Guitarists who play heavy, low-tuned music need a seven-string electric guitar that they can hang on a strap for a two-hour set. They use ordinary string sets, play up to the highest notes, and change strings between songs. Stages bring lights and transformers that make a guitar hum, sweat, and air that goes from dry to damp, which bends necks. The player must be able to correct the neck's bow in either direction and set the height and length of each string, all with hand tools. The guitar is for right-handed players and must fit the case that we already sell.

| Target or limit | Value |
|---|---|
| Yearly volume | 2,000 |
| Shop price | at most €1,300 |
| Mass | at most 4.0 kg |
| Case, inside | 1,120 mm long, 350 mm wide |
| Scale (open string length) | 648 mm |
| Strings | 0.25, 0.33, 0.43, 0.66, 0.91, 1.17 and 1.50 mm, with 4 mm ball ends; 76 N each at pitch |
| Range | two octaves on each string, the last note within reach |
| Neck thickness at the 12th fret, with its playing surface | at most 24 mm |
| String height over the 12th fret | 1.5 to 2.2 mm, adjustable string by string |
| Length correction of each string | at least 6 mm |
| Further loads | 50 N push at the nut, 100 N at each strap point |
| Sound | at least 8 switch settings, no battery |
| Hum | cancelled in the full-power settings |
| Cable | 6.35 mm mono plug |
| Changing one string | within 1 minute |

---

**What 532 N of string does**

Seven strings at 76 N pull 532 N for the whole life of the guitar. They run about 28 mm above the plane where neck meets body, which gives 532 × 0.028 = 15 N m. A 50 N push at the nut, 487 mm from the neck's end, adds 24 N m. The joint must carry 39 N m, and the neck between must stay adjustable.

**Layout**

| Choice | Taken | Rejected | Why it loses |
|---|---|---|---|
| Neck joint | Screwed into a pocket | Neck running through the body | A 1 m blank would go through every body operation; the price aim rules it out |
| Headstock | Own board, glued on at 12° | Cut from the neck's blank | Needs a blank 58 mm thick, with grain running out at 12° |
| Tuners | Seven in one row | Four and three | Shorter, but needs left- and right-hand tuners; the case has room for the row |
| String anchor | Through the body | In the bridge | The pull would tend to lift the bridge's rear instead of pressing it down |
| Core wood | Spruce | Maple | The core is about 2.2 litres; maple adds about 0.5 kg and takes 3.6 kg past 4.0 |
| Pickups | Two, with two coils each | Single coils | Single coils pick up hum |

**A neck joint that leaves room for the hand**

Two octaves mean 24 frets, the last 486 mm from the nut. The treble cutaway reaches to within 2 mm of that fret's line. A tongue of the body, ending near fret 17, runs under the neck and carries the screws.

Four 4 × 40 mm wood screws bite 14 mm into the heel. If the front two, 56 mm from the heel's end, take the whole moment, each pulls 39,000 / (2 × 56) = 350 N. Its 16 mm cup washer bears on 170 mm² of spruce: 2.1 MPa, against about 4 that dry spruce bears across the grain. Tightening adds to this, so its torque must be set by trial. In maple the thread should hold about 108 × 0.63² × 4 × 14 = 2,400 N.

The heel's end pushes on a wall only 7 mm thick, with the neck pickup's pocket behind it. If the wall took all the pull in shear, less the 8 mm drilling for the leads, it would see 532 / (7 × 60) = 1.3 MPa. Bent as a cantilever, it would see 532 × 7.5 / (68 × 7² / 6) = 7 MPa across the grain, about where its rosewood and maple may split. The pickup must move back for a thicker wall, unless a test shows that the screws take the pull.

**A thin neck with a rod inside**

The neck is 21 mm thick at fret 12 and 19 mm at fret 1, with a 6 mm fretboard. A bought two-way truss rod, 9 mm deep, bends it either way. Its channel leaves 3.8 mm of maple at fret 1, and a little under 3 mm below the adjusting end near the nut. A window in the rod cover, closed by a small door, lets a 4 mm key in.

**Setting seven strings**

Each ball end stops in a steel ferrule in the back. The string rises through the bridge base, bends over its own saddle and runs to the nut. Behind the nut the leaning headstock bends it down about 11°, so no hold-down pieces are needed.

A screw and spring move each saddle from 1 mm ahead of the scale's end to 8 mm behind it. Two set screws give its height. Undersides start 1.7 mm above the fretboard at the nut and 4.6 mm at the saddle; halfway, over a 1.3 mm fret, that leaves about 1.85 mm.

The bridge takes the full 532 N forwards. Without friction, its three screws would carry 177 N each.

**Hum and switching**

Each pickup's two coils are wound alike and joined finish to finish, over poles of opposite polarity: hum cancels and signal adds. A five-way lever switch and a two-way toggle give ten settings.

Both pickups share one bobbin and one cover, to save moulds. The strings fan out, so the outermost poles of the bridge pickup sit up to 1.4 mm off their strings.

**Pieces at 2,000 a year**

| Pieces | Material | Process and what it asks |
|---|---|---|
| Three core boards | Spruce | Glued with the top as plain blanks, then routed as one; round pocket corners |
| Top: two outer boards, centre strip, two bands | Maple; bands rosewood | As above; grain along the strings |
| Neck, headstock | Maple | Glued, then routed; a flat face to hold by |
| Head facing | Maple, 1 mm | Routed |
| Fretboard | Rosewood | Routed, slots sawn 0.6 mm wide |
| Nut | PPS-GF40 | Moulded; even walls, draft |
| Bobbins, pickup covers | ABS | Moulded; slides for the winding groove |
| Rod cover, door, control cover | ABS sheet | Cut flat; one thickness each |
| Bridge base, saddles | Zinc | Die-cast, then drilled, tapped and plated; draft |
| Ferrules, neck cups, poles | Steel C10C | Cold-headed; no undercuts |
| Knobs, strap buttons | Brass C360 | Turned and plated |
| Pickup baseplates | Brass C260 | Cut from sheet; non-magnetic |
| Saddle springs | Stainless 301 | Coiled |
| Foam pads, felt washers | Foam, felt | Die-cut |

Bought: locking tuners (18:1), truss rod, fret wire, dots, magnets, winding wire, pots, switches, jack, capacitors, earth tag, wave washer for the rod door, screws and strings.

**Order of assembly**

1. Glue the body's boards; rout, drill, sand and lacquer them as one. Paint the control cavity with conductive paint.
2. Glue neck and headstock, rout them, lay in the rod, then add fretboard, frets, nut and facing.
3. Fit tuners and rod cover. Press in the ferrules and screw on the neck.
4. Fit the bridge over its earth wire, then the pickups on foam, with leads through straight drillings.
5. Fit and solder the controls; close the back.
6. Add strap buttons, string up and adjust.

**Check against the brief**

| Target | Verdict |
|---|---|
| 2,000 a year | Not shown: castings and mouldings suit the repeated pieces, but routing and bench hours must be worked out |
| Price | Not costed, and needs quotes before release; the screwed neck, shared pickup parts and flat sheet covers serve it |
| Mass | Met: 3.6 kg |
| Case | Met: 1,010 mm over the tail's strap button, about 312 mm wide over the jack |
| Scale, strings | Met: 648 mm; 5 mm ferrule bores take the ball ends |
| Two octaves | Met: 24 frets. Reach to be tested: the thumb meets the tongue near fret 17 |
| Neck thickness | Met: 21 mm |
| Neck's bow | Adjustable either way with a 4 mm key; the rod's range under full pull, dry and damp, to be tested |
| String height | Met: 1.8 to 1.85 mm as set; 0.8 mm up or down at the saddle covers the range |
| Length correction | Met: 9 mm; fully forward, about 2.5 mm of screw is left in the saddle |
| String pull, push at the nut | Open: the 7 mm wall must be thickened or shown to be spared, and the joint tested |
| Strap points | To be tested: 25 mm of screw, at the tail in end grain and at the horn only 22° off it |
| Balance on the strap | Not shown; the centre of mass must be worked out |
| Sweat | Frets and saddle springs are stainless; the black plating needs a salt-spray test |
| Switch settings | Met: ten, without a battery. They aren't ten sounds: in lever positions 2 and 4 the toggle adds nothing to a pickup already split |
| Hum | Cancelled by the wiring with both coils on, to be tested; a split pickup will hum |
| Cable | Met: 6.35 mm mono jack |
| String change | To be tested; the posts clamp the string, so none is wound on |

design.py (build123d, millimetres) builds the pieces and their assembly, and ends with product, the parts list, where each made piece names the folder of its shop programs. Its other words: bodies: what moves as one, the first standing still; joins: how the copies of a body hold; joints: a tree, each at 0 in the pose drawn; couples: gears, screws, belts and cables; followers: pushed along until they touch; springs: their two ends; cables: drawn only; order: each copy with the way it comes from, and how far; show: about six seconds of the product at work; stands: false if it is held, hung or bolted down; in_place: wound, tied or threaded where it sits; yearly: how many are made in a year; spec: the ratings, loads, sizes and flows of such a product. Part 1 of 2:

FILE: design.py
"""Seven-string solid-body electric guitar with a bolt-on neck.

The guitar's own axes: x from the tail to the headstock, y to the bass side, z from the back to the face.
"""
from functools import cache
from math import asin, cos, degrees, pi, radians, sin, sqrt, tan

from build123d import *


POSE = Location((0, 0, 73)) * Rot(0, -45, 0) * Rot(90, 0, 0)
UP = (Align.CENTER, Align.CENTER, Align.MIN)
DOWN = (Align.CENTER, Align.CENTER, Align.MAX)
FLIP = Rot(180, 0, 0)
POINT = 0.3  # length of a 118 degree drill's point, in diameters

# Strings, from the low B to the high E
SCALE, NUT_X = 648, 782
GAUGES = [1.5, 1.17, 0.91, 0.66, 0.43, 0.33, 0.25]
STRINGS, STRING_PULL = range(len(GAUGES)), 76  # newtons a string
BRIDGE_PITCH, NUT_PITCH = 10.8, 6.8
BRIDGE_Y = [(3 - i) * BRIDGE_PITCH for i in STRINGS]
NUT_Y = [(3 - i) * NUT_PITCH for i in STRINGS]
NUT_ACTION, SADDLE_ACTION = 1.7, 4.6  # strings' undersides over the fretboard's curve

# Body
THICK, CORE, BACK_R = 44, 27, 4
RIM_R = 1.5  # round the top's edge
CENTRE_BOARD = 52  # half width of the core's middle board
STRIP, STRIPE = 6, 38  # half widths of the pale strip, and over the dark bands
HORN_TIP, HORN_FLAT = Location((447.5, 105), -22), 5  # the strap button's seat, and half its length
BASS_SIDE = [(436, 120), (410, 131), (387, 133), (360, 130.5), (322, 121), (289, 111.5), (261, 107.5), (228, 115.5), (170, 139), (133, 151.5),
             (98, 155.5), (71, 152), (39, 135), (13.5, 103), (3, 66)]
TREBLE_SIDE = [(2.5, -70), (14.5, -113), (39, -140), (69, -152), (98, -155.5), (133, -149.5), (180, -132.5), (220, -113), (245, -107.5), (272, -113),
               (311, -128.5), (344, -134), (370, -130), (388, -115.5)]
TREBLE_CUTAWAY = [(359, -114.5), (328, -105), (306, -85.5), (297.5, -63), (303, -46), (319, -34)]
HEEL_TONGUE = [(345, -29), (366, -18), (374, 3), (370, 22)]  # under the neck
BASS_CUTAWAY = [(360, 33), (347.5, 44), (342.5, 60), (348.5, 73), (360.5, 83.5), (383, 94.5), (407, 99.5)]
ARCH_ENDS, ARCH_FLAT, ARCH_R, ARCH_REACH = (120, 370), 50, 450, 170  # a flat crown that falls away on all sides
SCOOP_Z = (29, 45)  # each cutaway's bevel runs between two level curves
SCOOPS = [([(368, 33), (351, 45), (346, 60), (362, 81), (402, 96), (452, 96)], [(360, 33), (334, 42), (320, 62), (341, 104), (399, 122), (450, 112)]),
          ([(328, -34), (307, -46), (301, -62), (317, -91), (353, -110), (396, -110)], [(319, -34), (291, -43), (277, -63), (294, -107), (345, -129), (392, -119)])]
POCKET_ENDS = [(356, 33), (314, -35)]  # where the neck pocket's walls end blunt
BELLY_AT, BELLY_R, BELLY_DEPTH = (250, 250), (180, 120), 20
CAVITY = [(66, -124), (108, -139), (149, -129.5), (186, -113.5), (225, -85), (213, -64), (146, -64), (78, -96)]
CAVITY_R, CEILING_R, TOP_WALL = 8, 2, 4
LID_LEDGE, LID_T, LID_PLAY = 10, 2, 0.3
LID_SCREWS = [(68.5, -105), (110.5, -143.5), (203, -107.5), (206, -59), (140, -61.5)]  # in the middle of the ledge
LEAD_D, LEAD_Y, LEAD_Z = 8, -26, 33.5  # the drilling from the neck's pocket through both pickups' pockets
EXIT_X, EXIT_Z, EXIT_FALL = 191.5, 35.5, 10  # the one from the bridge pickup's pocket to the control cavity
EARTH_D, EARTH_X, EARTH_FALL = 3, 135, 25  # the one from under the bridge to that pocket
NECK_SCREWS = [(307, -19), (307, 19), (351, -10), (352, 16)]
CUP_D, CUP_H, CUP_SINK = 16, 4, 1.2
STRING_X, STRING_HOLE = 119, 3
FERRULE_D, FERRULE_L, FERRULE_BORE, FERRULE_WEB, FERRULE_EYE = 8.02, 9, 5, 1.5, 2.4
FERRULE_SEAT, FERRULE_RIM_D, FERRULE_RIM_H = 8, 10.2, 1.2
FERRULE_KNURL = (1.5, 7.5)  # from z, to z; its ridges bite into the wood and are not drawn

# Neck
NUT_W, FRET_24_W = 48, 68
GLUE_Z, BOARD_T, BOARD_R = 45, 6, 400  # the neck's face, the fretboard's thickness and radius
HEEL_X, HEEL_R, HEEL_PLAY, BOARD_END = 295, 6, 0.25, 287.5
NECK_AT_1, NECK_AT_12 = 19, 21  # thickness with the fretboard
HEEL_FLARE, HEAD_FLARE = (420, 355, 24, 12), (765, 835, 51, 25)  # from x, to x, gain in half width and in depth
FRET_X = [NUT_X - SCALE * (1 - 2 ** (-n / 12)) for n in range(25)]
FRET_W, FRET_H, TANG_H = 2.8, 1.3, 1.6  # heights
SLOT_W, SLOT_H = 0.6, 2  # the saw cut that fret wire is made for
TANG_W, BARB_W = 0.64, 0.95
LARGE_DOT, SMALL_DOT, SIDE_DOT, DOT_T, DOT_SLOPE = 6, 4, 2, 1.5, 3
LARGE_DOTS = [(3, 20), (5, 20.5), (7, 21), (9, 21.5), (12, 22.5), (12, -22.5)]  # fret, y
SMALL_DOTS = [(15, -23), (17, -23.5), (19, -24), (21, -24), (24, -24), (24, -14)]
SIDE_DOTS = [(n, 0) for n in (3, 5, 7, 9, 15, 17, 19, 21)] + [(n, dx) for n in (12, 24) for dx in (-2.4, 2.4)]
NUT_T, NUT_TOP = 6, 2.5
ROD_X, ROD_L, ROD_W, ROD_H, ROD_BARREL = 785, 460, 6, 9, 14
ROD_POCKET_END, ROD_POCKET_W, ROD_PLAY = 830, 8, 0.2
KEY_ROOM, KEY_WAY = (28, 12), 46.5  # from the nut: where a 4 mm key's short arm swings, and where its long arm clears the facing

# Headstock: x along its face from the nut
HEAD_ANGLE, HEAD_T, FACING_T = 12, 13, 1
HEAD = Location((NUT_X + NUT_T, 0, GLUE_Z), (0, HEAD_ANGLE, 0))
SCARF = HEAD * Pos(Z=-HEAD_T)  # the headstock's board runs on under the nut, and the neck is glued to its back
HEAD_BASS = [(0, NUT_W / 2), (12, 25.5), (21, 31), (29, 39.5)]
HEAD_END = [(204, -10.5), (205.5, -14), (204.5, -20), (208, -27), (217, -37.5)]
HEAD_EDGE = [(215.5, -40.5), (158, -37.5), (100, -37.5), (68, -39.5), (41, -43.5)]
HEAD_TREBLE = [(29, -33), (20, -27.5), (10, -24.8), (0, -NUT_W / 2)]
TUNER_FIRST, TUNER_PITCH, TUNER_ROW, TUNER_HOLE = (42, 26), 24.5, -16, 10
TUNERS = [Location(TUNER_FIRST, TUNER_ROW) * Location((i * TUNER_PITCH, 0, -HEAD_T), (0, 0, 90)) for i in STRINGS]
TUNER_MODULE, TUNER_EYE_D, LOCK_PITCH, LOCK_STROKE = 0.5, 1.8, 0.5, 2.5
TUNER_RATIO, TUNER_EYE, TUNER_WORM, TUNER_LUG, TUNER_DEEP = 18, 20.5, (0, -7.5, -5.25), (-8.5, 6.5), 10.5
ROD_COVER, ROD_COVER_R, ROD_COVER_T = [(0.5, 18.5), (0.5, -18.5), (52, -7.5), (52, 5)], 1.5, 1.5
ROD_COVER_SCREWS, ROD_COVER_HOLE = [(6, -12.3), (6, 12.3), (48, -4)], 3
ROD_DOOR, ROD_DOOR_T = [(5.5, 9.5), (2, -16), (8, -16), (42, 3), (42, 7)], 1  # swings aside on the first screw
DOOR_WASHER = (2.4, 4.5, 0.5)  # bore, outside and fitted height of the wave spring under that screw's head, which keeps the door set
ROD_WINDOW = [(8, 7.5), (8, -7.5), (18, -7.5), (30, -2), (30, 4.5), (18, 7.5)]  # under the door

# Bridge
BRIDGE_X, BRIDGE_FLOOR, BRIDGE_WALL = (96.5, 141), 2.5, (3.5, 2.6)  # rear and side walls
BRIDGE_W, BRIDGE_H, BRIDGE_FRONT_H = 82, 12.5, 7  # heights
WING, WING_H = [(102, 48.5), (116, 48.5), (141, 45.5)], 4.5
BRIDGE_SCREWS = [(106.5, 44.5), (106.5, -44.5), (107, 0)]
SETBACK = [6.5, 5, 3.5, 2, 3.5, 2, 0.5]  # of each saddle's crest, behind the scale's end
SETBACK_RANGE = (-1, 8)
SADDLE_X, SADDLE_W, SADDLE_Z, SADDLE_SLOT = (-16, 4), 10.6, (-5, 0.8), 1.9  # about the root of the groove on the crest
CREST_R, CREST_RISE, CREST_FALL, GROOVE_FLANK = 3, 80, 11, 40  # the string's round seat and its centring vee
STRING_SEAT = [d / 2 / cos(radians(GROOVE_FLANK)) for d in GAUGES]  # from the vee's root to the string's axis
LENGTH_SCREW_AT, LENGTH_HOLE, LENGTH_THREAD = (3.15, -2.25), 2.9, 12
HEIGHT_SCREWS = [(1, 3), (1, -3)]
SPRING_D, SPRING_WIRE, SPRING_FREE, SPRING_COILS = 3.8, 0.4, 23, 16
DRAFT = 2

# Pickups: z from the baseplate's underside
PICKUPS = [(180, 30.5), (268, 29)]  # x, and the floor of its pocket
POCKET, POCKET_R, EAR_POCKET = (40, 83), 4, (13, 99)
PICKUP, PICKUP_R, COVER_WALL, COVER_H = (37.6, 80.4), 4, 1.2, 14.2
POLE_D, POLE_EDGE, POLE_PITCH, POLE_ROW = 5, 0.3, 10.1, 8.75
POLE_KNURL = (8, 12.5)  # from z, to z; its ridges bite into the bobbin and are not drawn
BASE_T, EAR_W, EAR_Y, MAGNET = 1, 8, 45, (12.5, 66, 3)
BOBBIN, BOBBIN_CORE, FLANGE = (17, 77, 10), (68.4, 7.6), 1.2
BOBBIN_SCREW_Y, LEAD_HOLE_Y = 2.5 * POLE_PITCH, -36
POLE_SEAT, LEAD_EYES, LEAD_EYE_D = 4.96, [(-3, -35), (3, -35)], 1.2  # the coil's start and its finish are led through the lower flange
FOAM, FOAM_R, FOAM_FITTED = (30, 40, 8), 2, 5.5

# Controls: x, y and the way they are turned
VOLUME_AT, TONE_AT, TOGGLE_AT, SELECTOR_AT = (167, -75.5, 270), (122, -121, 200), (142, -99.5, 45), (193, -97, 44)
LACQUER = 0.05  # the panel nuts sit on it
PANEL = TOP_WALL + 0.1  # from the face to a control's front plate, under the hollow of the arch
SELECTOR_DROP, SELECTOR_SCREWS, SELECTOR_SLOT, SELECTOR_PIVOT, SELECTOR_THROW = TOP_WALL + 0.4, 41.3, (28, 2.5), 15, 30
POT_TAB_X, POT_TAB_HOLE = 7.8, (3, 2)  # a blind hole for the tab that keeps a pot from turning
TAG_Z, TAG_T, TAG_PILOT = 14, 0.3, (2.1, 11)  # the tag that earths the cavity's screening paint
SELECTOR_HOLE, LID_HOLE = (3.8, 7), (2.7, 5)  # hole and countersink
KNOB_D, KNOB_H, KNOB_DOME, KNOB_EDGE, KNOB_GAP = 19, 18, 3.5, 0.4, 1
KNOB_BORE, KNOB_RECESS, KNOB_SCREW_Z = (6.1, 11), (14, 2.6), 6.5  # for a 6 mm shaft
JACK_Z, JACK_WALL, JACK_D, JACK_RIM, JACK_HOLE, JACK_SEAT = 14, 22, 12, 15, 12.2, 16
BUTTON_L, BUTTON_BASE, BUTTON_WAIST, BUTTON_RIM, BUTTON_EDGE = 9, 11, 6.5, 14, (1.5, 0.8)
BUTTON_Z, BUTTON_HOLE, BUTTON_HEAD, FELT_T = 15, 4.2, 8, 1
STRAP_PILOT, NECK_PILOT, SMALL_PILOT, SMALL_HOLE = (2.5, 27), (2.8, 15), (1.6, 8), 2.4  # diameter and depth


def half_width(x):
    return (NUT_W + (FRET_24_W - NUT_W) * (NUT_X - x) / (NUT_X - FRET_X[24])) / 2


def board_z(y):
    return GLUE_Z + BOARD_T - BOARD_R + sqrt(BOARD_R**2 - y**2)


def spot(place, *point):
    return (place * Pos(*point)).position


def on_arch(x, y, turn):
    """Square to the arch, on its treble slope."""
    tilt = asin((-y - ARCH_FLAT) / ARCH_R)
    return Location((x, y, THICK - ARCH_R * (1 - cos(tilt))), (degrees(tilt), 0, turn))


def on_board(fret, y):
    return Location(((FRET_X[fret] + FRET_X[fret - 1]) / 2, y, board_z(y)), (0, 0, 0 if y > 0 else 180))


def on_board_edge(fret, dx):
    x = (FRET_X[fret] + FRET_X[fret - 1]) / 2 + dx
    return Location(Plane((x, half_width(x), (GLUE_Z + board_z(half_width(x))) / 2), z_dir=(half_width(0) - half_width(1), 1, 0)))


def on_cavity_wall(n, z):
    """In the middle of that wall, with z into the wood."""
    a, b = Vector(*CAVITY[n], z), Vector(*CAVITY[n + 1], z)
    return Location(Plane((a + b) / 2, x_dir=b - a, z_dir=(b - a).cross(Vector(0, 0, 1))))


VOLUME, TONE, TOGGLE, SELECTOR = (on_arch(*at) for at in (VOLUME_AT, TONE_AT, TOGGLE_AT, SELECTOR_AT))
CONTROL_HOLES = [(VOLUME, 7.3), (TONE, 7.3), (TOGGLE, 6.2)]
SELECTOR_HEADS = [SELECTOR * Pos(s * SELECTOR_SCREWS / 2, 0, -0.3) for s in (1, -1)]
JACK, TAG = on_cavity_wall(0, JACK_Z), on_cavity_wall(4, TAG_Z) * FLIP
POTS = [p * Pos(Z=-PANEL) for p in (VOLUME, TONE)]
POT_TABS = [p * Pos(POT_TAB_X, 0) * FLIP for p in POTS]
STRAP_SEATS = [Location((0, 0, BUTTON_Z), (0, -90, 0)), HORN_TIP * Location((0, 0, BUTTON_Z), (0, 90, 0))]
EAR_SCREWS = [(x, s * EAR_Y) for x, _ in PICKUPS for s in (1, -1)]
BOBBIN_SCREWS = [(sx * POLE_ROW, sy * BOBBIN_SCREW_Y) for sx in (1, -1) for sy in (1, -1)]
POLES = [(s * POLE_ROW, (3 - i) * POLE_PITCH) for s in (1, -1) for i in STRINGS]
STRING_HOLES = [(STRING_X, y) for y in BRIDGE_Y]
SADDLES = [Location((NUT_X - SCALE - back, y, board_z(y) + SADDLE_ACTION + d / 2 - seat)) for back, y, d, seat in zip(SETBACK, BRIDGE_Y, GAUGES, STRING_SEAT)]
LENGTH_SCREWS = [Location((BRIDGE_X[0], *tuple(spot(s, 0, *LENGTH_SCREW_AT))[1:]), (0, -90, 0)) for s in SADDLES]
DOT_SEATS = {LARGE_DOT: [on_board(*d) for d in LARGE_DOTS], SMALL_DOT: [on_board(*d) for d in SMALL_DOTS], SIDE_DOT: [on_board_edge(*d) for d in SIDE_DOTS]}

# The body's upright holes: name, places, diameter, lowest and highest z
FACE_HOLES = [("string holes", STRING_HOLES, STRING_HOLE, CORE - 1, THICK),
              ("bridge screw pilots", BRIDGE_SCREWS, 2.1, 25, THICK),
              ("pickup screw pilots", EAR_SCREWS, 2.1, 17, THICK)]
BACK_HOLES = [("ferrule seats", STRING_HOLES, FERRULE_SEAT, 0, FERRULE_L),
              ("string holes", STRING_HOLES, STRING_HOLE, 0, CORE),
              ("cup seats", NECK_SCREWS, CUP_D + 0.2, 0, CUP_H),
              ("neck screw holes", NECK_SCREWS, 4.5, 0, CORE),
              ("cover screw pilots", LID_SCREWS, 1.7, 0, 13)]

# The straight drillings for the leads, open at both ends: mouth, diameter and length
NECK_TUNNEL = Location((HEEL_X, LEAD_Y, LEAD_Z), (0, 90, 0)), LEAD_D, HEEL_X - PICKUPS[0][0] - POCKET[0] / 2 + 2
EXIT_TUNNEL = Location((EXIT_X, -POCKET[1] / 2, EXIT_Z), (EXIT_FALL - 90, 0, 0)), LEAD_D, 25
EARTH_TUNNEL = Location((EARTH_X, LEAD_Y, THICK), (0, EARTH_FALL - 90, 0)), EARTH_D, 29


# ---- Body: three core boards under five top panels, glued up into one blank and then routed

@cache
def outline():
    with BuildSketch() as plan:
        with BuildLine():
            seat = Line(spot(HORN_TIP, 0, -HORN_FLAT), spot(HORN_TIP, 0, HORN_FLAT))
            Spline(seat @ 1, *BASS_SIDE, (0, 0), *TREBLE_SIDE)
            Spline(TREBLE_SIDE[-1], *TREBLE_CUTAWAY, *HEEL_TONGUE, *BASS_CUTAWAY, seat @ 0)
        make_face()
    return plan.sketch


def neck_plan(start, radius, play=0):
    """The taper from start to the nut, with round corners at the body's end."""
    with BuildSketch() as plan:
        Polygon(*[(x, s * (half_width(x) + play)) for x, s in ((start, 1), (start, -1), (NUT_X, -1), (NUT_X, 1))], align=None)
        fillet(plan.vertices().group_by(Axis.X)[0], radius)
    return plan.sketch


def neck_pocket():
    with BuildSketch() as plan:
        add(neck_plan(HEEL_X, HEEL_R, HEEL_PLAY))
        with Locations(*POCKET_ENDS):
            Rectangle(NUT_W, 6, align=(Align.MIN, Align.CENTER))
    return plan.sketch


def pickup_pocket(x):
    with BuildSketch() as plan:
        with Locations((x, 0)):
            RectangleRounded(*POCKET, POCKET_R)
            SlotOverall(EAR_POCKET[1], EAR_POCKET[0], rotation=90)
    return plan.sketch


def cavity(grow=0):
    with BuildSketch() as plan:
        Polygon(*CAVITY, align=None)
        fillet(plan.vertices(), CAVITY_R)
        if grow:
            offset(amount=grow)
    return plan.sketch


@cache
def arch(below=0):
    """All that lies under the top's face, or under a face so much below it."""
    fall = degrees(asin((ARCH_REACH - ARCH_FLAT) / ARCH_R))
    with BuildPart() as dome:
        with BuildSketch(Plane.YZ.offset(ARCH_ENDS[0])):
            with BuildLine():
                slope = JernArc((ARCH_FLAT, THICK - below), (1, 0), ARCH_R - below, -fall)
                Polyline(slope @ 0, (0, THICK - below), (0, 0), ((slope @ 1).X, 0), slope @ 1)
            make_face()
        revolve(axis=Axis((ARCH_ENDS[0], 0, 0), (0, 0, 1)), revolution_arc=180)
        extrude(dome.faces().filter_by(Axis.X).sort_by(Axis.X)[-1], amount=(ARCH_ENDS[1] - ARCH_ENDS[0]) / 2, dir=(1, 0, 0))
        mirror(about=Plane.YZ.offset(sum(ARCH_ENDS) / 2))
    return dome.part


@cache
def carved_top():
    with BuildPart() as top:
        with BuildSketch(Plane.XY.offset(CORE)):
            add(outline())
        extrude(amount=THICK)
        add(arch(), mode=Mode.INTERSECT)
        walls = [f for f in top.faces() if abs(f.normal_at().Z) < 0.001]
        fillet([e for wall in walls for e in wall.edges() if e.bounding_box().min.Z > CORE + 1], RIM_R)
        for curves in SCOOPS:
            for z, points in zip(SCOOP_Z, curves):
                with BuildSketch(Plane.XY.offset(z)):
                    with BuildLine():
                        Spline(*points)
                        Polyline(points[-1], (points[-1][0] + 10, points[0][1] / 2), (points[0][0], points[0][1] / 2), points[0])
                    make_face()
            loft(ruled=True, mode=Mode.SUBTRACT)
    return top.part


@cache
def body_top():
    with BuildPart() as room:
        extrude(cavity(), amount=THICK, dir=(0, 0, 1))
        add(arch(TOP_WALL), mode=Mode.INTERSECT)
        fillet([e for e in room.edges() if e.bounding_box().min.Z > CORE and e.geom_type != GeomType.CIRCLE], CEILING_R)
    with BuildPart() as top:
        add(carved_top())
        add(room.part, mode=Mode.SUBTRACT)
        extrude(neck_pocket(), amount=THICK, dir=(0, 0, 1), mode=Mode.SUBTRACT)
        for x, floor in PICKUPS:
            extrude(Pos(Z=floor) * pickup_pocket(x), amount=THICK, dir=(0, 0, 1), mode=Mode.SUBTRACT)
        for _, places, d, low, high in FACE_HOLES:
            with Locations(*[(*p, low) for p in places]):
                Cylinder(d / 2, high - low, align=UP, mode=Mode.SUBTRACT)
        for place, d in CONTROL_HOLES:
            with Locations(place):
                Cylinder(d / 2, 3 * TOP_WALL, mode=Mode.SUBTRACT)
        with Locations(*POT_TABS):
            Hole(POT_TAB_HOLE[0] / 2, depth=POT_TAB_HOLE[1])
        for mouth, d, length in (NECK_TUNNEL, EXIT_TUNNEL, EARTH_TUNNEL):
            with Locations(mouth * Pos(Z=d + 2)):
                Cylinder(d / 2, length + d + 2, align=DOWN, mode=Mode.SUBTRACT)
            with Locations(mouth * Pos(Z=-length)):
                Cone(0, d / 2, POINT * d, align=DOWN, mode=Mode.SUBTRACT)
        with Locations(*SELECTOR_HEADS):
            CounterSinkHole(SELECTOR_HOLE[0] / 2, SELECTOR_HOLE[1] / 2, depth=2 * TOP_WALL, counter_sink_angle=90)
        extrude(selector_slot(), amount=THICK, dir=(0, 0, 1), mode=Mode.SUBTRACT)
    return top.part


def selector_slot():
    with BuildSketch() as plan:
        with Locations(tuple(spot(SELECTOR, 0, 0, -TOP_WALL / 2))[:2]):
            SlotOverall(*SELECTOR_SLOT, rotation=SELECTOR_AT[2])
    return plan.sketch


def belly_cut():
    return Pos(*BELLY_AT) * Cone(*BELLY_R, BELLY_DEPTH, align=UP, mode=Mode.PRIVATE)


@cache
def body_core():
    with BuildPart() as core:
        extrude(outline(), amount=CORE, dir=(0, 0, 1))
        fillet(core.edges().group_by(Axis.Z)[0], BACK_R)
        add(belly_cut(), mode=Mode.SUBTRACT)
        extrude(cavity(), amount=CORE, dir=(0, 0, 1), mode=Mode.SUBTRACT)
        extrude(cavity(LID_LEDGE + LID_PLAY), amount=LID_T, dir=(0, 0, 1), mode=Mode.SUBTRACT)
        for _, places, d, low, high in FACE_HOLES + BACK_HOLES:
            with Locations(*[(*p, low) for p in places]):
                Cylinder(d / 2, high - low, align=UP, mode=Mode.SUBTRACT)
        with Locations(JACK * Pos(Z=JACK_WALL)):
            Cylinder(JACK_SEAT / 2, JACK_WALL, align=UP, mode=Mode.SUBTRACT)
            Cone(0, JACK_SEAT / 2, POINT * JACK_SEAT, align=DOWN, mode=Mode.SUBTRACT)
            Hole(JACK_HOLE / 2, depth=JACK_WALL + 2)
        with Locations(TAG):
            Hole(TAG_PILOT[0] / 2, depth=TAG_PILOT[1])
        with Locations(*STRAP_SEATS):
            Hole(STRAP_PILOT[0] / 2, depth=STRAP_PILOT[1])
    return core.part


def board(whole, y0, y1):
    """One board of a glued-up layer, between two glue lines."""
    with BuildPart() as piece:
        add(whole)
        with Locations((NUT_X / 2, (y0 + y1) / 2, 0)):
            Box(2 * NUT_X, abs(y1 - y0), 4 * THICK, mode=Mode.INTERSECT)
    return piece.part


def make_centre_core():
    return board(body_core(), -CENTRE_BOARD, CENTRE_BOARD)


def make_bass_core():
    return board(body_core(), CENTRE_BOARD, ARCH_REACH)

def make_treble_core():
    return board(body_core(), -ARCH_REACH, -CENTRE_BOARD)


def make_centre_strip():
    return board(body_top(), -STRIP, STRIP)


def make_bass_band():
    return board(body_top(), STRIP, STRIPE)


def make_treble_band():
    return board(body_top(), -STRIPE, -STRIP)


def make_bass_top():
    return board(body_top(), STRIPE, ARCH_REACH)


def make_treble_top():
    return board(body_top(), -ARCH_REACH, -STRIPE)


def make_control_cover():
    with BuildPart() as cover:
        extrude(cavity(LID_LEDGE), amount=LID_T, dir=(0, 0, 1))
        with Locations(*[Location((*p, 0), (180, 0, 0)) for p in LID_SCREWS]):
            CounterSinkHole(LID_HOLE[0] / 2, LID_HOLE[1] / 2, counter_sink_angle=90)
    return cover.part


# ---- Neck

def head_plan():
    with BuildSketch() as plan:
        with BuildLine():
            Spline(*HEAD_BASS, tangents=((1, 0), (0.6, 0.8)))
            Line(HEAD_BASS[-1], HEAD_END[0])
            Spline(*HEAD_END)
            Line(HEAD_END[-1], HEAD_EDGE[0])
            Spline(*HEAD_EDGE)
            Spline(HEAD_EDGE[-1], *HEAD_TREBLE, tangents=((-0.7, 0.7), (-1, 0)))
            Line(HEAD_TREBLE[-1], HEAD_BASS[0])
        make_face()
    return plan.sketch


def neck_back():
    """The oval that the hand holds; it swells at both ends until it runs out on the heel and the headstock."""
    def oval(x, wider=0, deeper=0):
        depth = NECK_AT_1 + (NECK_AT_12 - NECK_AT_1) * (FRET_X[1] - x) / (FRET_X[1] - FRET_X[12]) - BOARD_T
        with BuildSketch(Plane.YZ.offset(x)) as section:
            with Locations((0, GLUE_Z)):
                Ellipse(half_width(x) + 0.3 + wider, depth + deeper)
        return section.sketch

    with BuildPart() as back:
        loft([oval(HEEL_FLARE[0]), oval(HEAD_FLARE[0])])
        for (start, end, wider, deeper), far in ((HEEL_FLARE, BOARD_END), (HEAD_FLARE, 1020)):
            loft([oval(start + (end - start) * k / 4, wider * (k / 4) ** 2, deeper * (k / 4) ** 2) for k in range(5)])
            with Locations(((end + far) / 2, 0, CORE)):
                Box(abs(far - end), 4 * NUT_W, 4 * CORE)
    return back.part


@cache
def neck_blank():
    """The outside of the neck, before its channel and holes."""
    with BuildPart() as head:
        extrude(HEAD * head_plan(), amount=-2 * HEAD_T, dir=Plane(HEAD).z_dir)
        with BuildPart(mode=Mode.SUBTRACT):
            with Locations(SCARF):
                Box(SCALE, 4 * NUT_W, 2 * HEAD_T, align=DOWN)
            split(bisect_by=Plane.XY.offset(CORE), keep=Keep.BOTTOM)
    with BuildPart() as neck:
        with BuildSketch(Plane.XY.offset(CORE)):
            add(neck_plan(HEEL_X, HEEL_R))
            with Locations((NUT_X + NUT_T, 0)):
                Rectangle(2 * NUT_T, NUT_W)
        extrude(amount=GLUE_Z - CORE)
        split(bisect_by=Plane(HEAD * Rot(0, 90, 0)), keep=Keep.BOTTOM)
        add(head.part)
        add(neck_back(), mode=Mode.INTERSECT)
    return neck.part


def rod_channels():
    """Plan and depth of the rod's channel, and of the pocket for its barrel and key."""
    with BuildSketch() as channel:
        with Locations((ROD_X - ROD_L / 2, 0)):
            SlotOverall(ROD_L + ROD_W + 2 * ROD_PLAY, ROD_W + ROD_PLAY)
    with BuildSketch() as pocket:
        SlotCenterPoint(((ROD_X - ROD_BARREL + ROD_POCKET_END - ROD_POCKET_W / 2) / 2, 0), (ROD_X - ROD_BARREL, 0), ROD_POCKET_W)
        with Locations((NUT_X + NUT_T + KEY_ROOM[0] / 2, 0)):
            SlotOverall(*KEY_ROOM)
    return [(channel.sketch, ROD_H + ROD_PLAY), (pocket.sketch, ROD_H + 1)]


@cache
def glued_neck():
    with BuildPart() as neck:
        add(neck_blank())
        for plan, depth in rod_channels():
            extrude(Pos(Z=GLUE_Z) * plan, amount=depth, dir=(0, 0, -1), mode=Mode.SUBTRACT)
        with Locations(*[(*p, CORE) for p in NECK_SCREWS]):
            Hole(NECK_PILOT[0] / 2, depth=NECK_PILOT[1])
        with Locations(*[HEAD * t for t in TUNERS]):
            Hole(TUNER_HOLE / 2, depth=HEAD_T + 1)
            with Locations(TUNER_LUG):
                Hole(SMALL_PILOT[0] / 2, depth=SMALL_PILOT[1])
        with Locations(*[HEAD * Pos(p) for p in ROD_COVER_SCREWS]):
            Hole(SMALL_PILOT[0] / 2, depth=SMALL_PILOT[1])
    return neck.part


def make_neck():
    with BuildPart() as neck:
        add(glued_neck())
        split(bisect_by=Plane(SCARF), keep=Keep.BOTTOM)
    return neck.part


def make_headstock():
    """z = 0 is its face; the grain runs along it."""
    with BuildPart() as head:
        add(HEAD.inverse() * glued_neck())
        split(bisect_by=Plane.XY.offset(-HEAD_T), keep=Keep.TOP)
    return head.part


def facing_window():
    with BuildSketch() as plan:
        SlotOverall(2 * KEY_WAY, ROD_POCKET_W)
        SlotOverall(2 * KEY_ROOM[0], KEY_ROOM[1])
    return plan.sketch


def make_head_facing():
    with BuildPart() as facing:
        with BuildSketch():
            add(head_plan())
            add(facing_window(), mode=Mode.SUBTRACT)
        extrude(amount=FACING_T)
        with Locations(*[t * Pos(Z=HEAD_T) for t in TUNERS]):
            Hole(TUNER_HOLE / 2)
        with Locations(*ROD_COVER_SCREWS):
            Hole(SMALL_HOLE / 2)
    return facing.part


def make_rod_cover():
    with BuildPart() as cover:
        with BuildSketch() as plan:
            Polygon(*ROD_COVER, align=None)
            Polygon(*ROD_WINDOW, align=None, mode=Mode.SUBTRACT)
            fillet(plan.vertices(), ROD_COVER_R)
        extrude(amount=ROD_COVER_T)
        with Locations(*ROD_COVER_SCREWS):
            Hole(ROD_COVER_HOLE / 2)
    return cover.part


def make_rod_door():
    with BuildPart() as door:
        with BuildSketch() as plan:
            Polygon(*ROD_DOOR, align=None)
            fillet(plan.vertices(), ROD_COVER_R)
        extrude(amount=ROD_DOOR_T)
        with Locations(ROD_COVER_SCREWS[0]):
            Hole(SMALL_HOLE / 2)
    return door.part


def board_curve(over=0):
    """The cylinder of the fretboard's face, or of a face so much over it."""
    return Location((NUT_X / 2, 0, GLUE_Z + BOARD_T - BOARD_R), (0, 90, 0)) * Cylinder(BOARD_R + over, 2 * NUT_X, mode=Mode.PRIVATE)


def make_fretboard():
    with BuildPart() as slots:
        with Locations(*[(x, 0, GLUE_Z) for x in FRET_X[1:]]):
            Box(SLOT_W, 2 * FRET_24_W, 2 * BOARD_T, align=UP)
        add(board_curve(-SLOT_H), mode=Mode.SUBTRACT)
    with BuildPart() as fretboard:
        extrude(Pos(Z=GLUE_Z) * neck_plan(BOARD_END, 2), amount=2 * BOARD_T, dir=(0, 0, 1))
        add(board_curve(), mode=Mode.INTERSECT)
        add(slots.part, mode=Mode.SUBTRACT)
        for d, seats in DOT_SEATS.items():
            with Locations(*seats):
                Hole(d / 2, depth=DOT_T)
    return fretboard.part


def make_fret(n):
    """Fret wire, bent to the board's radius and cut to its width, with ball ends."""
    sweep_angle = 2 * degrees(asin((half_width(FRET_X[n]) - 0.2) / BOARD_R))
    centre = Axis((0, 0, -BOARD_R), (1, 0, 0))
    start = Plane(Pos(Z=-BOARD_R) * Rot(-sweep_angle / 2, 0, 0) * Pos(Z=BOARD_R) * Rot(90, 0, 0))
    with BuildPart() as fret:
        with BuildSketch(start):
            with BuildLine():
                crown = ThreePointArc((FRET_W / 2, 0), (0, FRET_H), (-FRET_W / 2, 0))
                Polyline(crown @ 1, (-TANG_W / 2, 0), (-TANG_W / 2, -TANG_H), (TANG_W / 2, -TANG_H), (TANG_W / 2, 0), crown @ 0)
            make_face()
        revolve(axis=centre, revolution_arc=sweep_angle)
        fillet([e for e in fret.edges().filter_by(GeomType.CIRCLE) if e.radius < FRET_W], 0.8)
    return fret.part


def make_dot(d, slope=0):
    """In the fretboard's face it is sanded flush, to that slope."""
    with BuildPart() as dot:
        Cylinder(d / 2 - 0.02, 2 * DOT_T)
        split(bisect_by=Plane(Rot(-slope, 0, 0)), keep=Keep.BOTTOM)
    return dot.part


def make_string_nut():
    """z = 0 is its seat on the neck; each string lies in a vee that falls toward the tuners."""
    with BuildPart() as nut:
        with BuildSketch():
            Rectangle(NUT_T, NUT_W)
        extrude(amount=BOARD_T + NUT_TOP + 1, taper=0.6)
        with Locations((-NUT_T / 2, 0, BOARD_T + NUT_TOP)):
            with Locations(Rot(0, HEAD_ANGLE / 2, 0) * Location((0, 0, -BOARD_R), (0, 90, 0))):
                Cylinder(BOARD_R, 4 * NUT_T, mode=Mode.INTERSECT)
        for y, d in zip(NUT_Y, GAUGES):
            root = board_z(y) - GLUE_Z + NUT_ACTION - d * (sqrt(2) - 1) / 2
            with Locations(Location((-NUT_T / 2, y, root), (0, HEAD_ANGLE / 2, 0)) * Rot(45, 0, 0)):
                Box(4 * NUT_T, 3, 3, align=(Align.CENTER, Align.MIN, Align.MIN), mode=Mode.SUBTRACT)
        with BuildSketch():
            with GridLocations(0, 11.5, 1, 4):
                RectangleRounded(2.4, 9.5, 0.8)  # cored out from below
        extrude(amount=4.5, taper=1, mode=Mode.SUBTRACT)
    return nut.part


# ---- Bridge

def bridge_casting():
    """x and y as on the body, z = 0 on the top."""
    (rear, front), (rear_wall, side_wall) = BRIDGE_X, BRIDGE_WALL
    with BuildPart() as wings:
        with BuildSketch() as plan:
            Polygon(*[(x, -y) for x, y in WING], *WING[::-1], align=None)
            fillet(plan.vertices(), 2)
        extrude(amount=WING_H, taper=DRAFT)
    with BuildPart() as base:
        with BuildSketch():
            with Locations(((rear + front) / 2, 0)):
                RectangleRounded(front - rear, BRIDGE_W, 2)
        extrude(amount=BRIDGE_H, taper=DRAFT / 2)
        with BuildSketch(Plane.XZ):
            Polygon((rear + 2 * rear_wall, BRIDGE_H), (front, BRIDGE_FRONT_H), (front, BRIDGE_H), align=None)
        extrude(amount=BRIDGE_W, both=True, mode=Mode.SUBTRACT)
        add(wings.part)
        with BuildPart(mode=Mode.SUBTRACT) as tray:
            with BuildSketch(Plane.XY.offset(BRIDGE_FLOOR)):
                with Locations((rear + rear_wall, 0)):
                    RectangleRounded(front - rear, BRIDGE_W - 2 * side_wall, 0.8, align=(Align.MIN, Align.CENTER))
            extrude(amount=BRIDGE_H, taper=-DRAFT)
            fillet(tray.edges().group_by(Axis.Z)[0], 0.5)
        with Locations(*STRING_HOLES):
            Hole(STRING_HOLE / 2)
        fillet(base.edges(Select.LAST).filter_by(GeomType.CIRCLE).group_by(Axis.Z)[-1], 1)  # the strings bend over these rims
        with Locations(*[(*p, BRIDGE_FLOOR) for p in BRIDGE_SCREWS]):
            Cone(3, 3.2, WING_H, align=UP, mode=Mode.SUBTRACT)
            Cone(1.65, 3, 1.35, align=DOWN, mode=Mode.SUBTRACT)
            Hole(1.65, depth=BRIDGE_FLOOR)
        fillet([e for e in base.edges().filter_by_position(Axis.Z, WING_H - 0.01, WING_H + 0.01) if abs(e.center().Y) < BRIDGE_W / 2], 0.5)
    return base.part


def make_bridge_base():
    with BuildPart() as base:
        add(bridge_casting())
        with Locations(*[Pos(Z=-THICK) * p for p in LENGTH_SCREWS]):
            Hole(LENGTH_HOLE / 2, depth=BRIDGE_WALL[0] + 1)
    return base.part


def saddle_casting():
    (rear, front), (low, high) = SADDLE_X, SADDLE_Z
    with BuildPart() as crest:
        with BuildSketch(Plane.XZ):
            with BuildLine():
                seat = CenterArc((0, -CREST_R), CREST_R, 90 - CREST_FALL, CREST_FALL + CREST_RISE)
                nose, foot = seat @ 0 - (seat % 0) * front, seat @ 1 + (seat % 1) * CREST_R
                Polyline(seat @ 1, foot, (nose.X, foot.Y), nose, seat @ 0)
            make_face()
        extrude(amount=SADDLE_SLOT, both=True, taper=-GROOVE_FLANK)
    with BuildPart() as slot:
        with BuildSketch(Plane.XY.offset(low)):
            Rectangle(4 * front - 2 * rear, SADDLE_SLOT)
        extrude(amount=high - low, taper=-DRAFT)
        add(crest.part, mode=Mode.SUBTRACT)
    with BuildPart() as saddle:
        with BuildSketch(Plane.XY.offset(low)):
            with Locations(((rear + front) / 2, 0)):
                RectangleRounded(front - rear, SADDLE_W, 0.6)
        extrude(amount=high - low, taper=DRAFT / 2)
        chamfer(saddle.edges().group_by(Axis.Z)[-1], 0.3)
        add(slot.part, mode=Mode.SUBTRACT)
    return saddle.part


def make_saddle():
    with BuildPart() as saddle:
        add(saddle_casting())
        with Locations(*HEIGHT_SCREWS):
            Hole(1.5)
        with Locations(Location((SADDLE_X[0], *LENGTH_SCREW_AT), (0, -90, 0))):
            Hole(1.25, depth=LENGTH_THREAD)
            Hole(1.025, depth=LENGTH_THREAD + 1)
    return saddle.part


def spring_length(setback):
    return NUT_X - SCALE - setback + SADDLE_X[0] - BRIDGE_X[0] - BRIDGE_WALL[0]


def make_saddle_spring(setback):
    """The room that its coils take"""
    with BuildPart() as spring:
        Cylinder(SPRING_D / 2, spring_length(setback), align=UP)
        Hole(SPRING_D / 2 - SPRING_WIRE)
    return spring.part


# ---- Pickups

def make_pickup_base():
    with BuildPart() as base:
        with BuildSketch() as plan:
            RectangleRounded(PICKUP[0] - 1, PICKUP[1] - 1, PICKUP_R)
            SlotCenterToCenter(2 * EAR_Y, EAR_W, rotation=90)
        extrude(amount=BASE_T)
        with Locations((0, EAR_Y), (0, -EAR_Y), (0, LEAD_HOLE_Y)):
            Hole(1.6)
        with Locations(*BOBBIN_SCREWS):
            Hole(SMALL_HOLE / 2)
    return base.part


def make_bobbin():
    """z = 0 lies on the magnet; two bosses stand on the baseplate."""
    wide, long, high = BOBBIN
    with BuildPart() as bobbin:
        with BuildSketch():
            SlotOverall(long, wide, rotation=90)
        extrude(amount=high)
        with BuildSketch(Plane.XZ):  # the winding's room widens toward both sides
            Polygon((0, FLANGE + 0.1), (wide, FLANGE - 0.2), (wide, high - FLANGE + 0.2), (0, high - FLANGE - 0.1), align=None)
            mirror(about=Plane.YZ)
        extrude(amount=long, both=True, mode=Mode.SUBTRACT)
        with BuildSketch():
            SlotOverall(*BOBBIN_CORE, rotation=90)
        extrude(amount=high)
        with Locations((0, BOBBIN_SCREW_Y), (0, -BOBBIN_SCREW_Y)):
            Cylinder(2.3, MAGNET[2], align=DOWN)
        with GridLocations(0, POLE_PITCH, 1, len(STRINGS)):
            Hole(POLE_SEAT / 2)
            Cone(POLE_SEAT / 2 + 0.14, POLE_SEAT / 2, high - 3, align=UP, mode=Mode.SUBTRACT)  # draft, which leads the pole in from below
        with Locations(*LEAD_EYES):
            Hole(LEAD_EYE_D / 2, depth=2 * FLANGE)
        with Locations((0, 0, -MAGNET[2])), GridLocations(0, POLE_PITCH, 1, len(STRINGS) - 1):
            Cone(0.95, 0.8, high + MAGNET[2], align=UP, mode=Mode.SUBTRACT)
    return bobbin.part


def make_coil():
    wide, long, high = BOBBIN
    with BuildPart() as coil:
        with BuildSketch(Plane.XY.offset(FLANGE + 0.1)):
            SlotOverall(long - 1.5, wide - 1.5, rotation=90)
            SlotOverall(*BOBBIN_CORE, rotation=90, mode=Mode.SUBTRACT)
        extrude(amount=high - 2 * FLANGE - 0.2)
    return coil.part


def make_pole():
    with BuildPart() as pole:
        Cylinder(POLE_D / 2, COVER_H, align=UP)
        chamfer(pole.edges().filter_by(GeomType.CIRCLE), POLE_EDGE)
    return pole.part


def make_magnet():
    with BuildPart() as magnet:
        Box(*MAGNET, align=UP)
    return magnet.part


def make_pickup_cover():
    """z = 0 on the baseplate."""
    with BuildPart() as cover:
        with BuildSketch():
            RectangleRounded(*PICKUP, PICKUP_R)
        extrude(amount=COVER_H, taper=0.6)
        fillet(cover.edges().group_by(Axis.Z)[-1], 1)
        with BuildSketch():
            RectangleRounded(PICKUP[0] - 2 * COVER_WALL, PICKUP[1] - 2 * COVER_WALL, PICKUP_R - COVER_WALL)
        extrude(amount=COVER_H - COVER_WALL, taper=0.6, mode=Mode.SUBTRACT)
        with Locations(*POLES):
            Hole(POLE_D / 2 + 0.15)
    return cover.part


def make_foam_pad():
    with BuildPart() as pad:
        with BuildSketch():
            RectangleRounded(*FOAM[:2], FOAM_R)
        extrude(amount=-FOAM[2])
    return pad.part


# ---- Turned and headed fittings: half sections as (r, z)

FERRULE = [(FERRULE_EYE / 2, FERRULE_L), (FERRULE_D / 2 - 0.5, FERRULE_L), (FERRULE_D / 2, FERRULE_L - 1), (FERRULE_D / 2, 0), (FERRULE_RIM_D / 2, 0),
           (FERRULE_RIM_D / 2, 0.4 - FERRULE_RIM_H), (FERRULE_RIM_D / 2 - 0.4, -FERRULE_RIM_H), (FERRULE_BORE / 2, -FERRULE_RIM_H),
           (FERRULE_BORE / 2, FERRULE_L - FERRULE_WEB), (FERRULE_EYE / 2, FERRULE_L - FERRULE_WEB)]
CUP = [(2.2, CUP_H), (CUP_D / 2 - 0.3, CUP_H), (CUP_D / 2, CUP_H - 0.3), (CUP_D / 2, 0.4), (CUP_D / 2 - 0.4, 0), (4.2, 0), (4.2, CUP_SINK - 0.2), (2.2, CUP_SINK + 1.8)]


def turned(section):
    with BuildPart() as piece:
        with BuildSketch(Plane.XZ):
            Polygon(*section, align=None)
        revolve(axis=Axis.Z)
    return piece.part


def make_ferrule():
    return turned(FERRULE)


def make_neck_cup():
    return turned(CUP)


def strap_button_side():
    """The button's outside, from its rim down to its base."""
    with BuildLine() as side:
        Polyline((BUTTON_RIM / 2 - BUTTON_EDGE[0], BUTTON_L), (BUTTON_RIM / 2, BUTTON_L - BUTTON_EDGE[1]), (BUTTON_RIM / 2, BUTTON_L - 1.8))
        FilletPolyline((BUTTON_RIM / 2, BUTTON_L - 1.8), (BUTTON_WAIST / 2, BUTTON_L - 3), (BUTTON_WAIST / 2, 3), (BUTTON_BASE / 2, 1), radius=1.2)
        Line((BUTTON_BASE / 2, 1), (BUTTON_BASE / 2, 0))
    return side.line


def make_strap_button():
    with BuildPart() as button:
        with BuildSketch(Plane.XZ):
            with BuildLine():
                add(strap_button_side())
                Polyline((BUTTON_BASE / 2, 0), (0, 0), (0, BUTTON_L), (BUTTON_RIM / 2 - BUTTON_EDGE[0], BUTTON_L))
            make_face()
        revolve(axis=Axis.Z)
        with Locations((0, 0, BUTTON_L)):
            CounterSinkHole(BUTTON_HOLE / 2, BUTTON_HEAD / 2, counter_sink_angle=90)
    return button.part


def make_felt_washer():
    with BuildPart() as felt:
        Cylinder(BUTTON_BASE / 2, FELT_T, align=UP)
        Hole(BUTTON_HOLE / 2)
    return felt.part


def make_knob():
    with BuildPart() as knob:
        with BuildSketch(Plane.XZ):
            with BuildLine():
                Polyline((0, KNOB_H), (0, 0), (KNOB_D / 2 - KNOB_EDGE, 0), (KNOB_D / 2, KNOB_EDGE), (KNOB_D / 2, KNOB_H - KNOB_DOME))
                TangentArc((0, KNOB_H), (KNOB_D / 2, KNOB_H - KNOB_DOME), tangent=(1, 0))
            make_face()
        revolve(axis=Axis.Z)
        for d, depth in (KNOB_BORE, KNOB_RECESS):
            Cylinder(d / 2, depth, align=UP, mode=Mode.SUBTRACT)
        with Locations((0, 0, KNOB_BORE[1])):
            Cone(KNOB_BORE[0] / 2, 0, POINT * KNOB_BORE[0], align=UP, mode=Mode.SUBTRACT)
        with Locations(Location((0, 0, KNOB_SCREW_Z), (0, -90, 0))):
            Cylinder(2, KNOB_D, align=UP, mode=Mode.SUBTRACT)
    return knob.part

# ---- Bought parts

def screw(section, recess, top):
    with BuildPart() as piece:
        add(turned(section))
        with Locations(*[Location((0, 0, top), (0, 0, turn)) for turn in (0, 90)]):
            Box(recess, recess / 5, recess / 3, align=DOWN, mode=Mode.SUBTRACT)  # cross recess
    return piece.part


def make_countersunk_screw(d, length, point=1.2):
    return screw([(0, 0), (d, 0), (d / 2, -d / 2), (d / 2, point * d - length), (d / 20, -length), (0, -length)], d, 0)


def make_pan_screw(d, length, head_d, head_h, point=0.8):
    return screw([(0, head_h), (0.3 * head_d, head_h), (head_d / 2, 0.45 * head_h), (head_d / 2, 0), (d / 2, 0), (d / 2, point * d - length),
                  (d / 2 - point * d / 2, -length), (0, -length)], d, head_h)


def make_set_screw(d, length):
    with BuildPart() as piece:
        Cylinder(d / 2, length, align=DOWN)
        chamfer(piece.edges().sort_by(Axis.Z)[0], 0.12 * d)
        with BuildSketch():
            RegularPolygon(d / 4, 6, major_radius=False)
        extrude(amount=-0.6 * d, mode=Mode.SUBTRACT)
    return piece.part


def make_panel_nut(d, flats, washer_d, washer_t=0.5, high=2):
    with BuildPart() as nut:
        Cylinder(washer_d / 2, washer_t, align=UP)
        with BuildSketch(Plane.XY.offset(washer_t)):
            RegularPolygon(flats / 2, 6, major_radius=False)
        extrude(amount=high)
        Hole(d / 2)
    return nut.part


def make_door_washer():
    """The room that its waves take"""
    bore, outside, high = DOOR_WASHER
    with BuildPart() as washer:
        Cylinder(outside / 2, high, align=UP)
        Hole(bore / 2)
    return washer.part


def make_tuner_housing():
    """z = 0 is the headstock's back; the button points along x."""
    with BuildPart() as housing:
        with BuildSketch():
            with Locations((0, TUNER_WORM[1] / 2)):
                RectangleRounded(16, 20.5, 5)
        extrude(amount=-TUNER_DEEP)
        fillet(housing.edges().group_by(Axis.Z)[0], 2.5)
        with BuildSketch():
            SlotCenterPoint(Vector(TUNER_LUG) / 2, TUNER_LUG, 6)
        extrude(amount=-2.5)
        Cylinder(TUNER_HOLE / 2 - 0.1, 6, align=UP)
        Cylinder(4, 6, align=UP, mode=Mode.SUBTRACT)
        Cylinder(3.05, 16, mode=Mode.SUBTRACT)
        Hole(1.55)
        with Locations((0, 0, TUNER_WORM[2])):
            Cylinder(5.2, 3.2, mode=Mode.SUBTRACT)  # room for the wheel
        with Locations(TUNER_LUG):
            Hole(SMALL_HOLE / 2)
        with Locations(Pos(TUNER_WORM) * Rot(0, 90, 0)):
            Cylinder(3.6, 13, align=UP)
            Cylinder(2.05, 13, align=UP, mode=Mode.SUBTRACT)
            Cylinder(3.65, 8.2, mode=Mode.SUBTRACT)  # and for the worm
    return housing.part


def make_tuner_bushing():
    with BuildPart() as bushing:
        with Locations((0, 0, HEAD_T + FACING_T)):
            Cylinder(4, 12.5, align=DOWN)
            add(make_panel_nut(6.1, 10, 14, 0.8, 2.7))
        Hole(3.05)
    return bushing.part


EYE_ROOF = TUNER_EYE + TUNER_EYE_D / 2


def make_tuner_post():
    pitch_r = TUNER_RATIO * TUNER_MODULE / 2
    with BuildPart() as post:
        add(turned([(1.5, -7.9), (3, -7.9), (3, TUNER_EYE - 2), (2.4, TUNER_EYE), (3, TUNER_EYE + 2), (3, 24.4), (2.4, 25), (0, 25), (0, EYE_ROOF), (1.5, EYE_ROOF)]))
        with BuildSketch(Plane.XY.offset(TUNER_WORM[2])):
            Circle(pitch_r - 1.25 * TUNER_MODULE)
            with PolarLocations(pitch_r - 0.15, TUNER_RATIO, start_angle=-90):
                Trapezoid(0.9, 1.2, 75, rotation=-90)
            Circle(2, mode=Mode.SUBTRACT)
        extrude(amount=1.5, both=True)
        with Locations(Location((0, 0, TUNER_EYE), (0, 90, 0))):
            Hole(TUNER_EYE_D / 2)
    return post.part


def make_tuner_thumbwheel():
    """Screwed home in an empty post. Its pin runs up the hollow post and clamps the string against the eye's roof."""
    low = -TUNER_DEEP - 0.5
    return turned([(0, EYE_ROOF), (1, EYE_ROOF), (1, 2), (1.5, 2), (1.5, low), (7, low), (7, low - 3.4), (6.4, low - 4), (0, low - 4)])


def make_tuner_button():
    """About the worm's axis, x."""
    lead = pi * TUNER_MODULE
    with BuildPart() as groove:
        with BuildSketch(Plane.YZ):
            Polygon((2.35, -0.27), (3.6, -0.72), (3.6, 0.72), (2.35, 0.27), align=None)
        sweep(path=Rot(0, 0, 90) * Helix(lead, lead, 3, mode=Mode.PRIVATE), is_frenet=True)
    with BuildPart() as shaft:
        add(turned([(0, -4), (3.5, -4), (3.5, 4), (2, 4), (2, 13.1), (3.3, 13.1), (2.4, 19), (2.8, 19), (2.8, 21), (0, 21)]))
        for turn in range(-3, 3):
            add(Pos(Z=turn * lead) * groove.part, mode=Mode.SUBTRACT)
    with BuildPart() as button:
        with BuildSketch():
            Polygon((20, -4), (28, -9.3), (34, -4.8), (34, 4.8), (28, 9.3), (20, 4), align=None)
        extrude(amount=4, both=True)
        with BuildSketch(Plane.YZ):
            Polygon((0, -3.8), (10, -1.6), (10, 1.6), (0, 3.8), (-10, 1.6), (-10, -1.6), align=None)
        extrude(amount=40, mode=Mode.INTERSECT)
        fillet(button.edges().filter_by(Axis.Z), 1.5)
        add(Rot(0, 90, 0) * shaft.part)
    return button.part


def make_truss_bar():
    """Runs along x from the key's end; z = 0 is the channel's floor."""
    start = ROD_BARREL + 0.3
    with BuildPart() as bar:
        with Locations(((start + ROD_L) / 2, 0, ROD_H)):
            Box(ROD_L - start, ROD_W, 3, align=DOWN)
        with Locations((start + 5, 0), (ROD_L - 5, 0)):
            Box(10, ROD_W, ROD_H, align=UP)
        with Locations(Location((ROD_L / 2, 0, 3), (0, 90, 0))):
            Cylinder(2.53, ROD_L - 4, mode=Mode.SUBTRACT)
    return bar.part


def make_truss_screw():
    """About its own axis, z."""
    with BuildPart() as rod:
        Cylinder(3.5, ROD_BARREL, align=UP)
        Cylinder(2.5, ROD_L - 3, align=UP)
        with BuildSketch():
            RegularPolygon(2, 6, major_radius=False)  # for a 4 mm key
        extrude(amount=8, mode=Mode.SUBTRACT)
    return rod.part


POT_BACK, POT_LUGS = -8.5, [(x, -16.5, -3.55) for x in (-5, 0, 5)]  # the track's anticlockwise end, the wiper, the clockwise end


def make_pot_body():
    """z = 0 is its front plate."""
    with BuildPart() as body:
        Cylinder(8.25, -POT_BACK, align=DOWN)
        Cylinder(3.5, 7, align=UP)
        with Locations((POT_TAB_X, 0)):
            Box(0.8, 2.5, 1.5, align=UP)  # locating tab
        with Locations((0, -6.25, -2.6)):
            Box(14, 12.5, 1.4)
        with Locations(*POT_LUGS):
            with Locations((0, 4)):
                Box(2.2, 10, 0.5)
            Hole(0.6, depth=1)
        with Locations((0, 0, -1.5)):
            Cylinder(3.06, 9, align=UP, mode=Mode.SUBTRACT)
    return body.part


def make_pot_shaft():
    return turned([(0, -1.4), (3, -1.4), (3, 14.5), (2.5, 15), (0, 15)])


def make_capacitor(reach=0):
    """z = 0 is the tip of the lead that is soldered to a pot's case; the other lead reaches so much further."""
    with BuildPart() as capacitor:
        with Locations((0, -6.25, -3)):
            Box(4.5, 15, 8, align=DOWN)
        fillet(capacitor.edges(), 0.8)
        Cylinder(0.4, 3, align=DOWN)
        Box(0.8, 4, 0.6, align=(Align.CENTER, Align.MIN, Align.MAX))  # its end is bent flat
        with Locations((0, -12.5, reach)):
            Cylinder(0.55, 3 + reach, align=DOWN)
    return capacitor.part


TAG_TAIL = Location((4.5, 0, TAG_T / 2), (0, -45, 0))


def make_earth_tag():
    with BuildPart() as tag:
        with BuildSketch():
            Circle(2.75)
            Rectangle(TAG_TAIL.position.X, 3, align=(Align.MIN, Align.CENTER))
            Circle(1.6, mode=Mode.SUBTRACT)
        extrude(amount=TAG_T)
        with BuildSketch(Plane(TAG_TAIL)):
            Rectangle(6, 3, align=(Align.MIN, Align.CENTER))
            with Locations((6, 0)):
                Circle(1.5)
                Circle(0.7, mode=Mode.SUBTRACT)
        extrude(amount=TAG_T / 2, both=True)
    return tag.part


TOGGLE_LUGS, TOGGLE_PIVOT, TOGGLE_TILT = [(x, y, -12.4) for y in (-2.4, 2.4) for x in (-4.7, 0, 4.7)], 6.9, 12.5


def make_toggle_body():
    with BuildPart() as body:
        Box(13.2, 12.2, 9.7, align=DOWN)
        Cylinder(3, 9, align=UP)
        with Locations(*[(x, y, -9.7) for x, y, _ in TOGGLE_LUGS]):
            Box(0.8, 2, 4.2, align=DOWN)
        with Locations((0, 0, 4.5)):
            Cylinder(2.2, 9, align=UP, mode=Mode.SUBTRACT)
    return body.part


def make_toggle_lever():
    with BuildPart() as lever:
        Sphere(2.16)
        Cone(1, 1.5, 12.5, align=UP)
        fillet(lever.edges().sort_by(Axis.Z)[-1], 1.2)
    return lever.part


SELECTOR_LUGS = [(5 * n - 12.5, 3, -26) for n in range(6)]  # two hot leads, output, ground, two coil junctions


def make_selector_body():
    """z = 0 is its mounting plate; the lever swings along x."""
    with BuildPart() as body:
        with BuildSketch():
            SlotCenterToCenter(SELECTOR_SCREWS, 8)
        extrude(amount=-2.5)
        Box(34, 8, 24, align=DOWN)
        with Locations(*SELECTOR_LUGS):
            Box(2.5, 0.6, 4)
        with GridLocations(SELECTOR_SCREWS, 0, 2, 1):
            Hole(1.75)
        with Locations(*[Location((0, 0, -SELECTOR_PIVOT), (0, a, 0)) for a in range(-SELECTOR_THROW, SELECTOR_THROW + 1, 10)]):
            Box(4.05, 1.3, 2 * SELECTOR_PIVOT, align=UP, mode=Mode.SUBTRACT)
        with Locations(Location((0, 0, -SELECTOR_PIVOT), (90, 0, 0))):
            Cylinder(4.05, 3.1, mode=Mode.SUBTRACT)
    return body.part


def make_selector_lever():
    with BuildPart() as lever:
        Cylinder(4, 3, rotation=(90, 0, 0))
        Box(4, 1.2, 31, align=UP)
    return lever.part


def make_selector_tip():
    """z = 0 is the lever's pivot."""
    with BuildPart() as tip:
        with Locations((0, 0, 25)):
            Cone(3.4, 4.5, 13, align=UP)
        fillet(tip.edges().sort_by(Axis.Z)[-1], 3)
        Box(3.95, 1.2, 31, align=UP, mode=Mode.SUBTRACT)
    return tip.part


JACK_LUGS = [(x, 0, -13) for x in (-3.5, 3.5)]
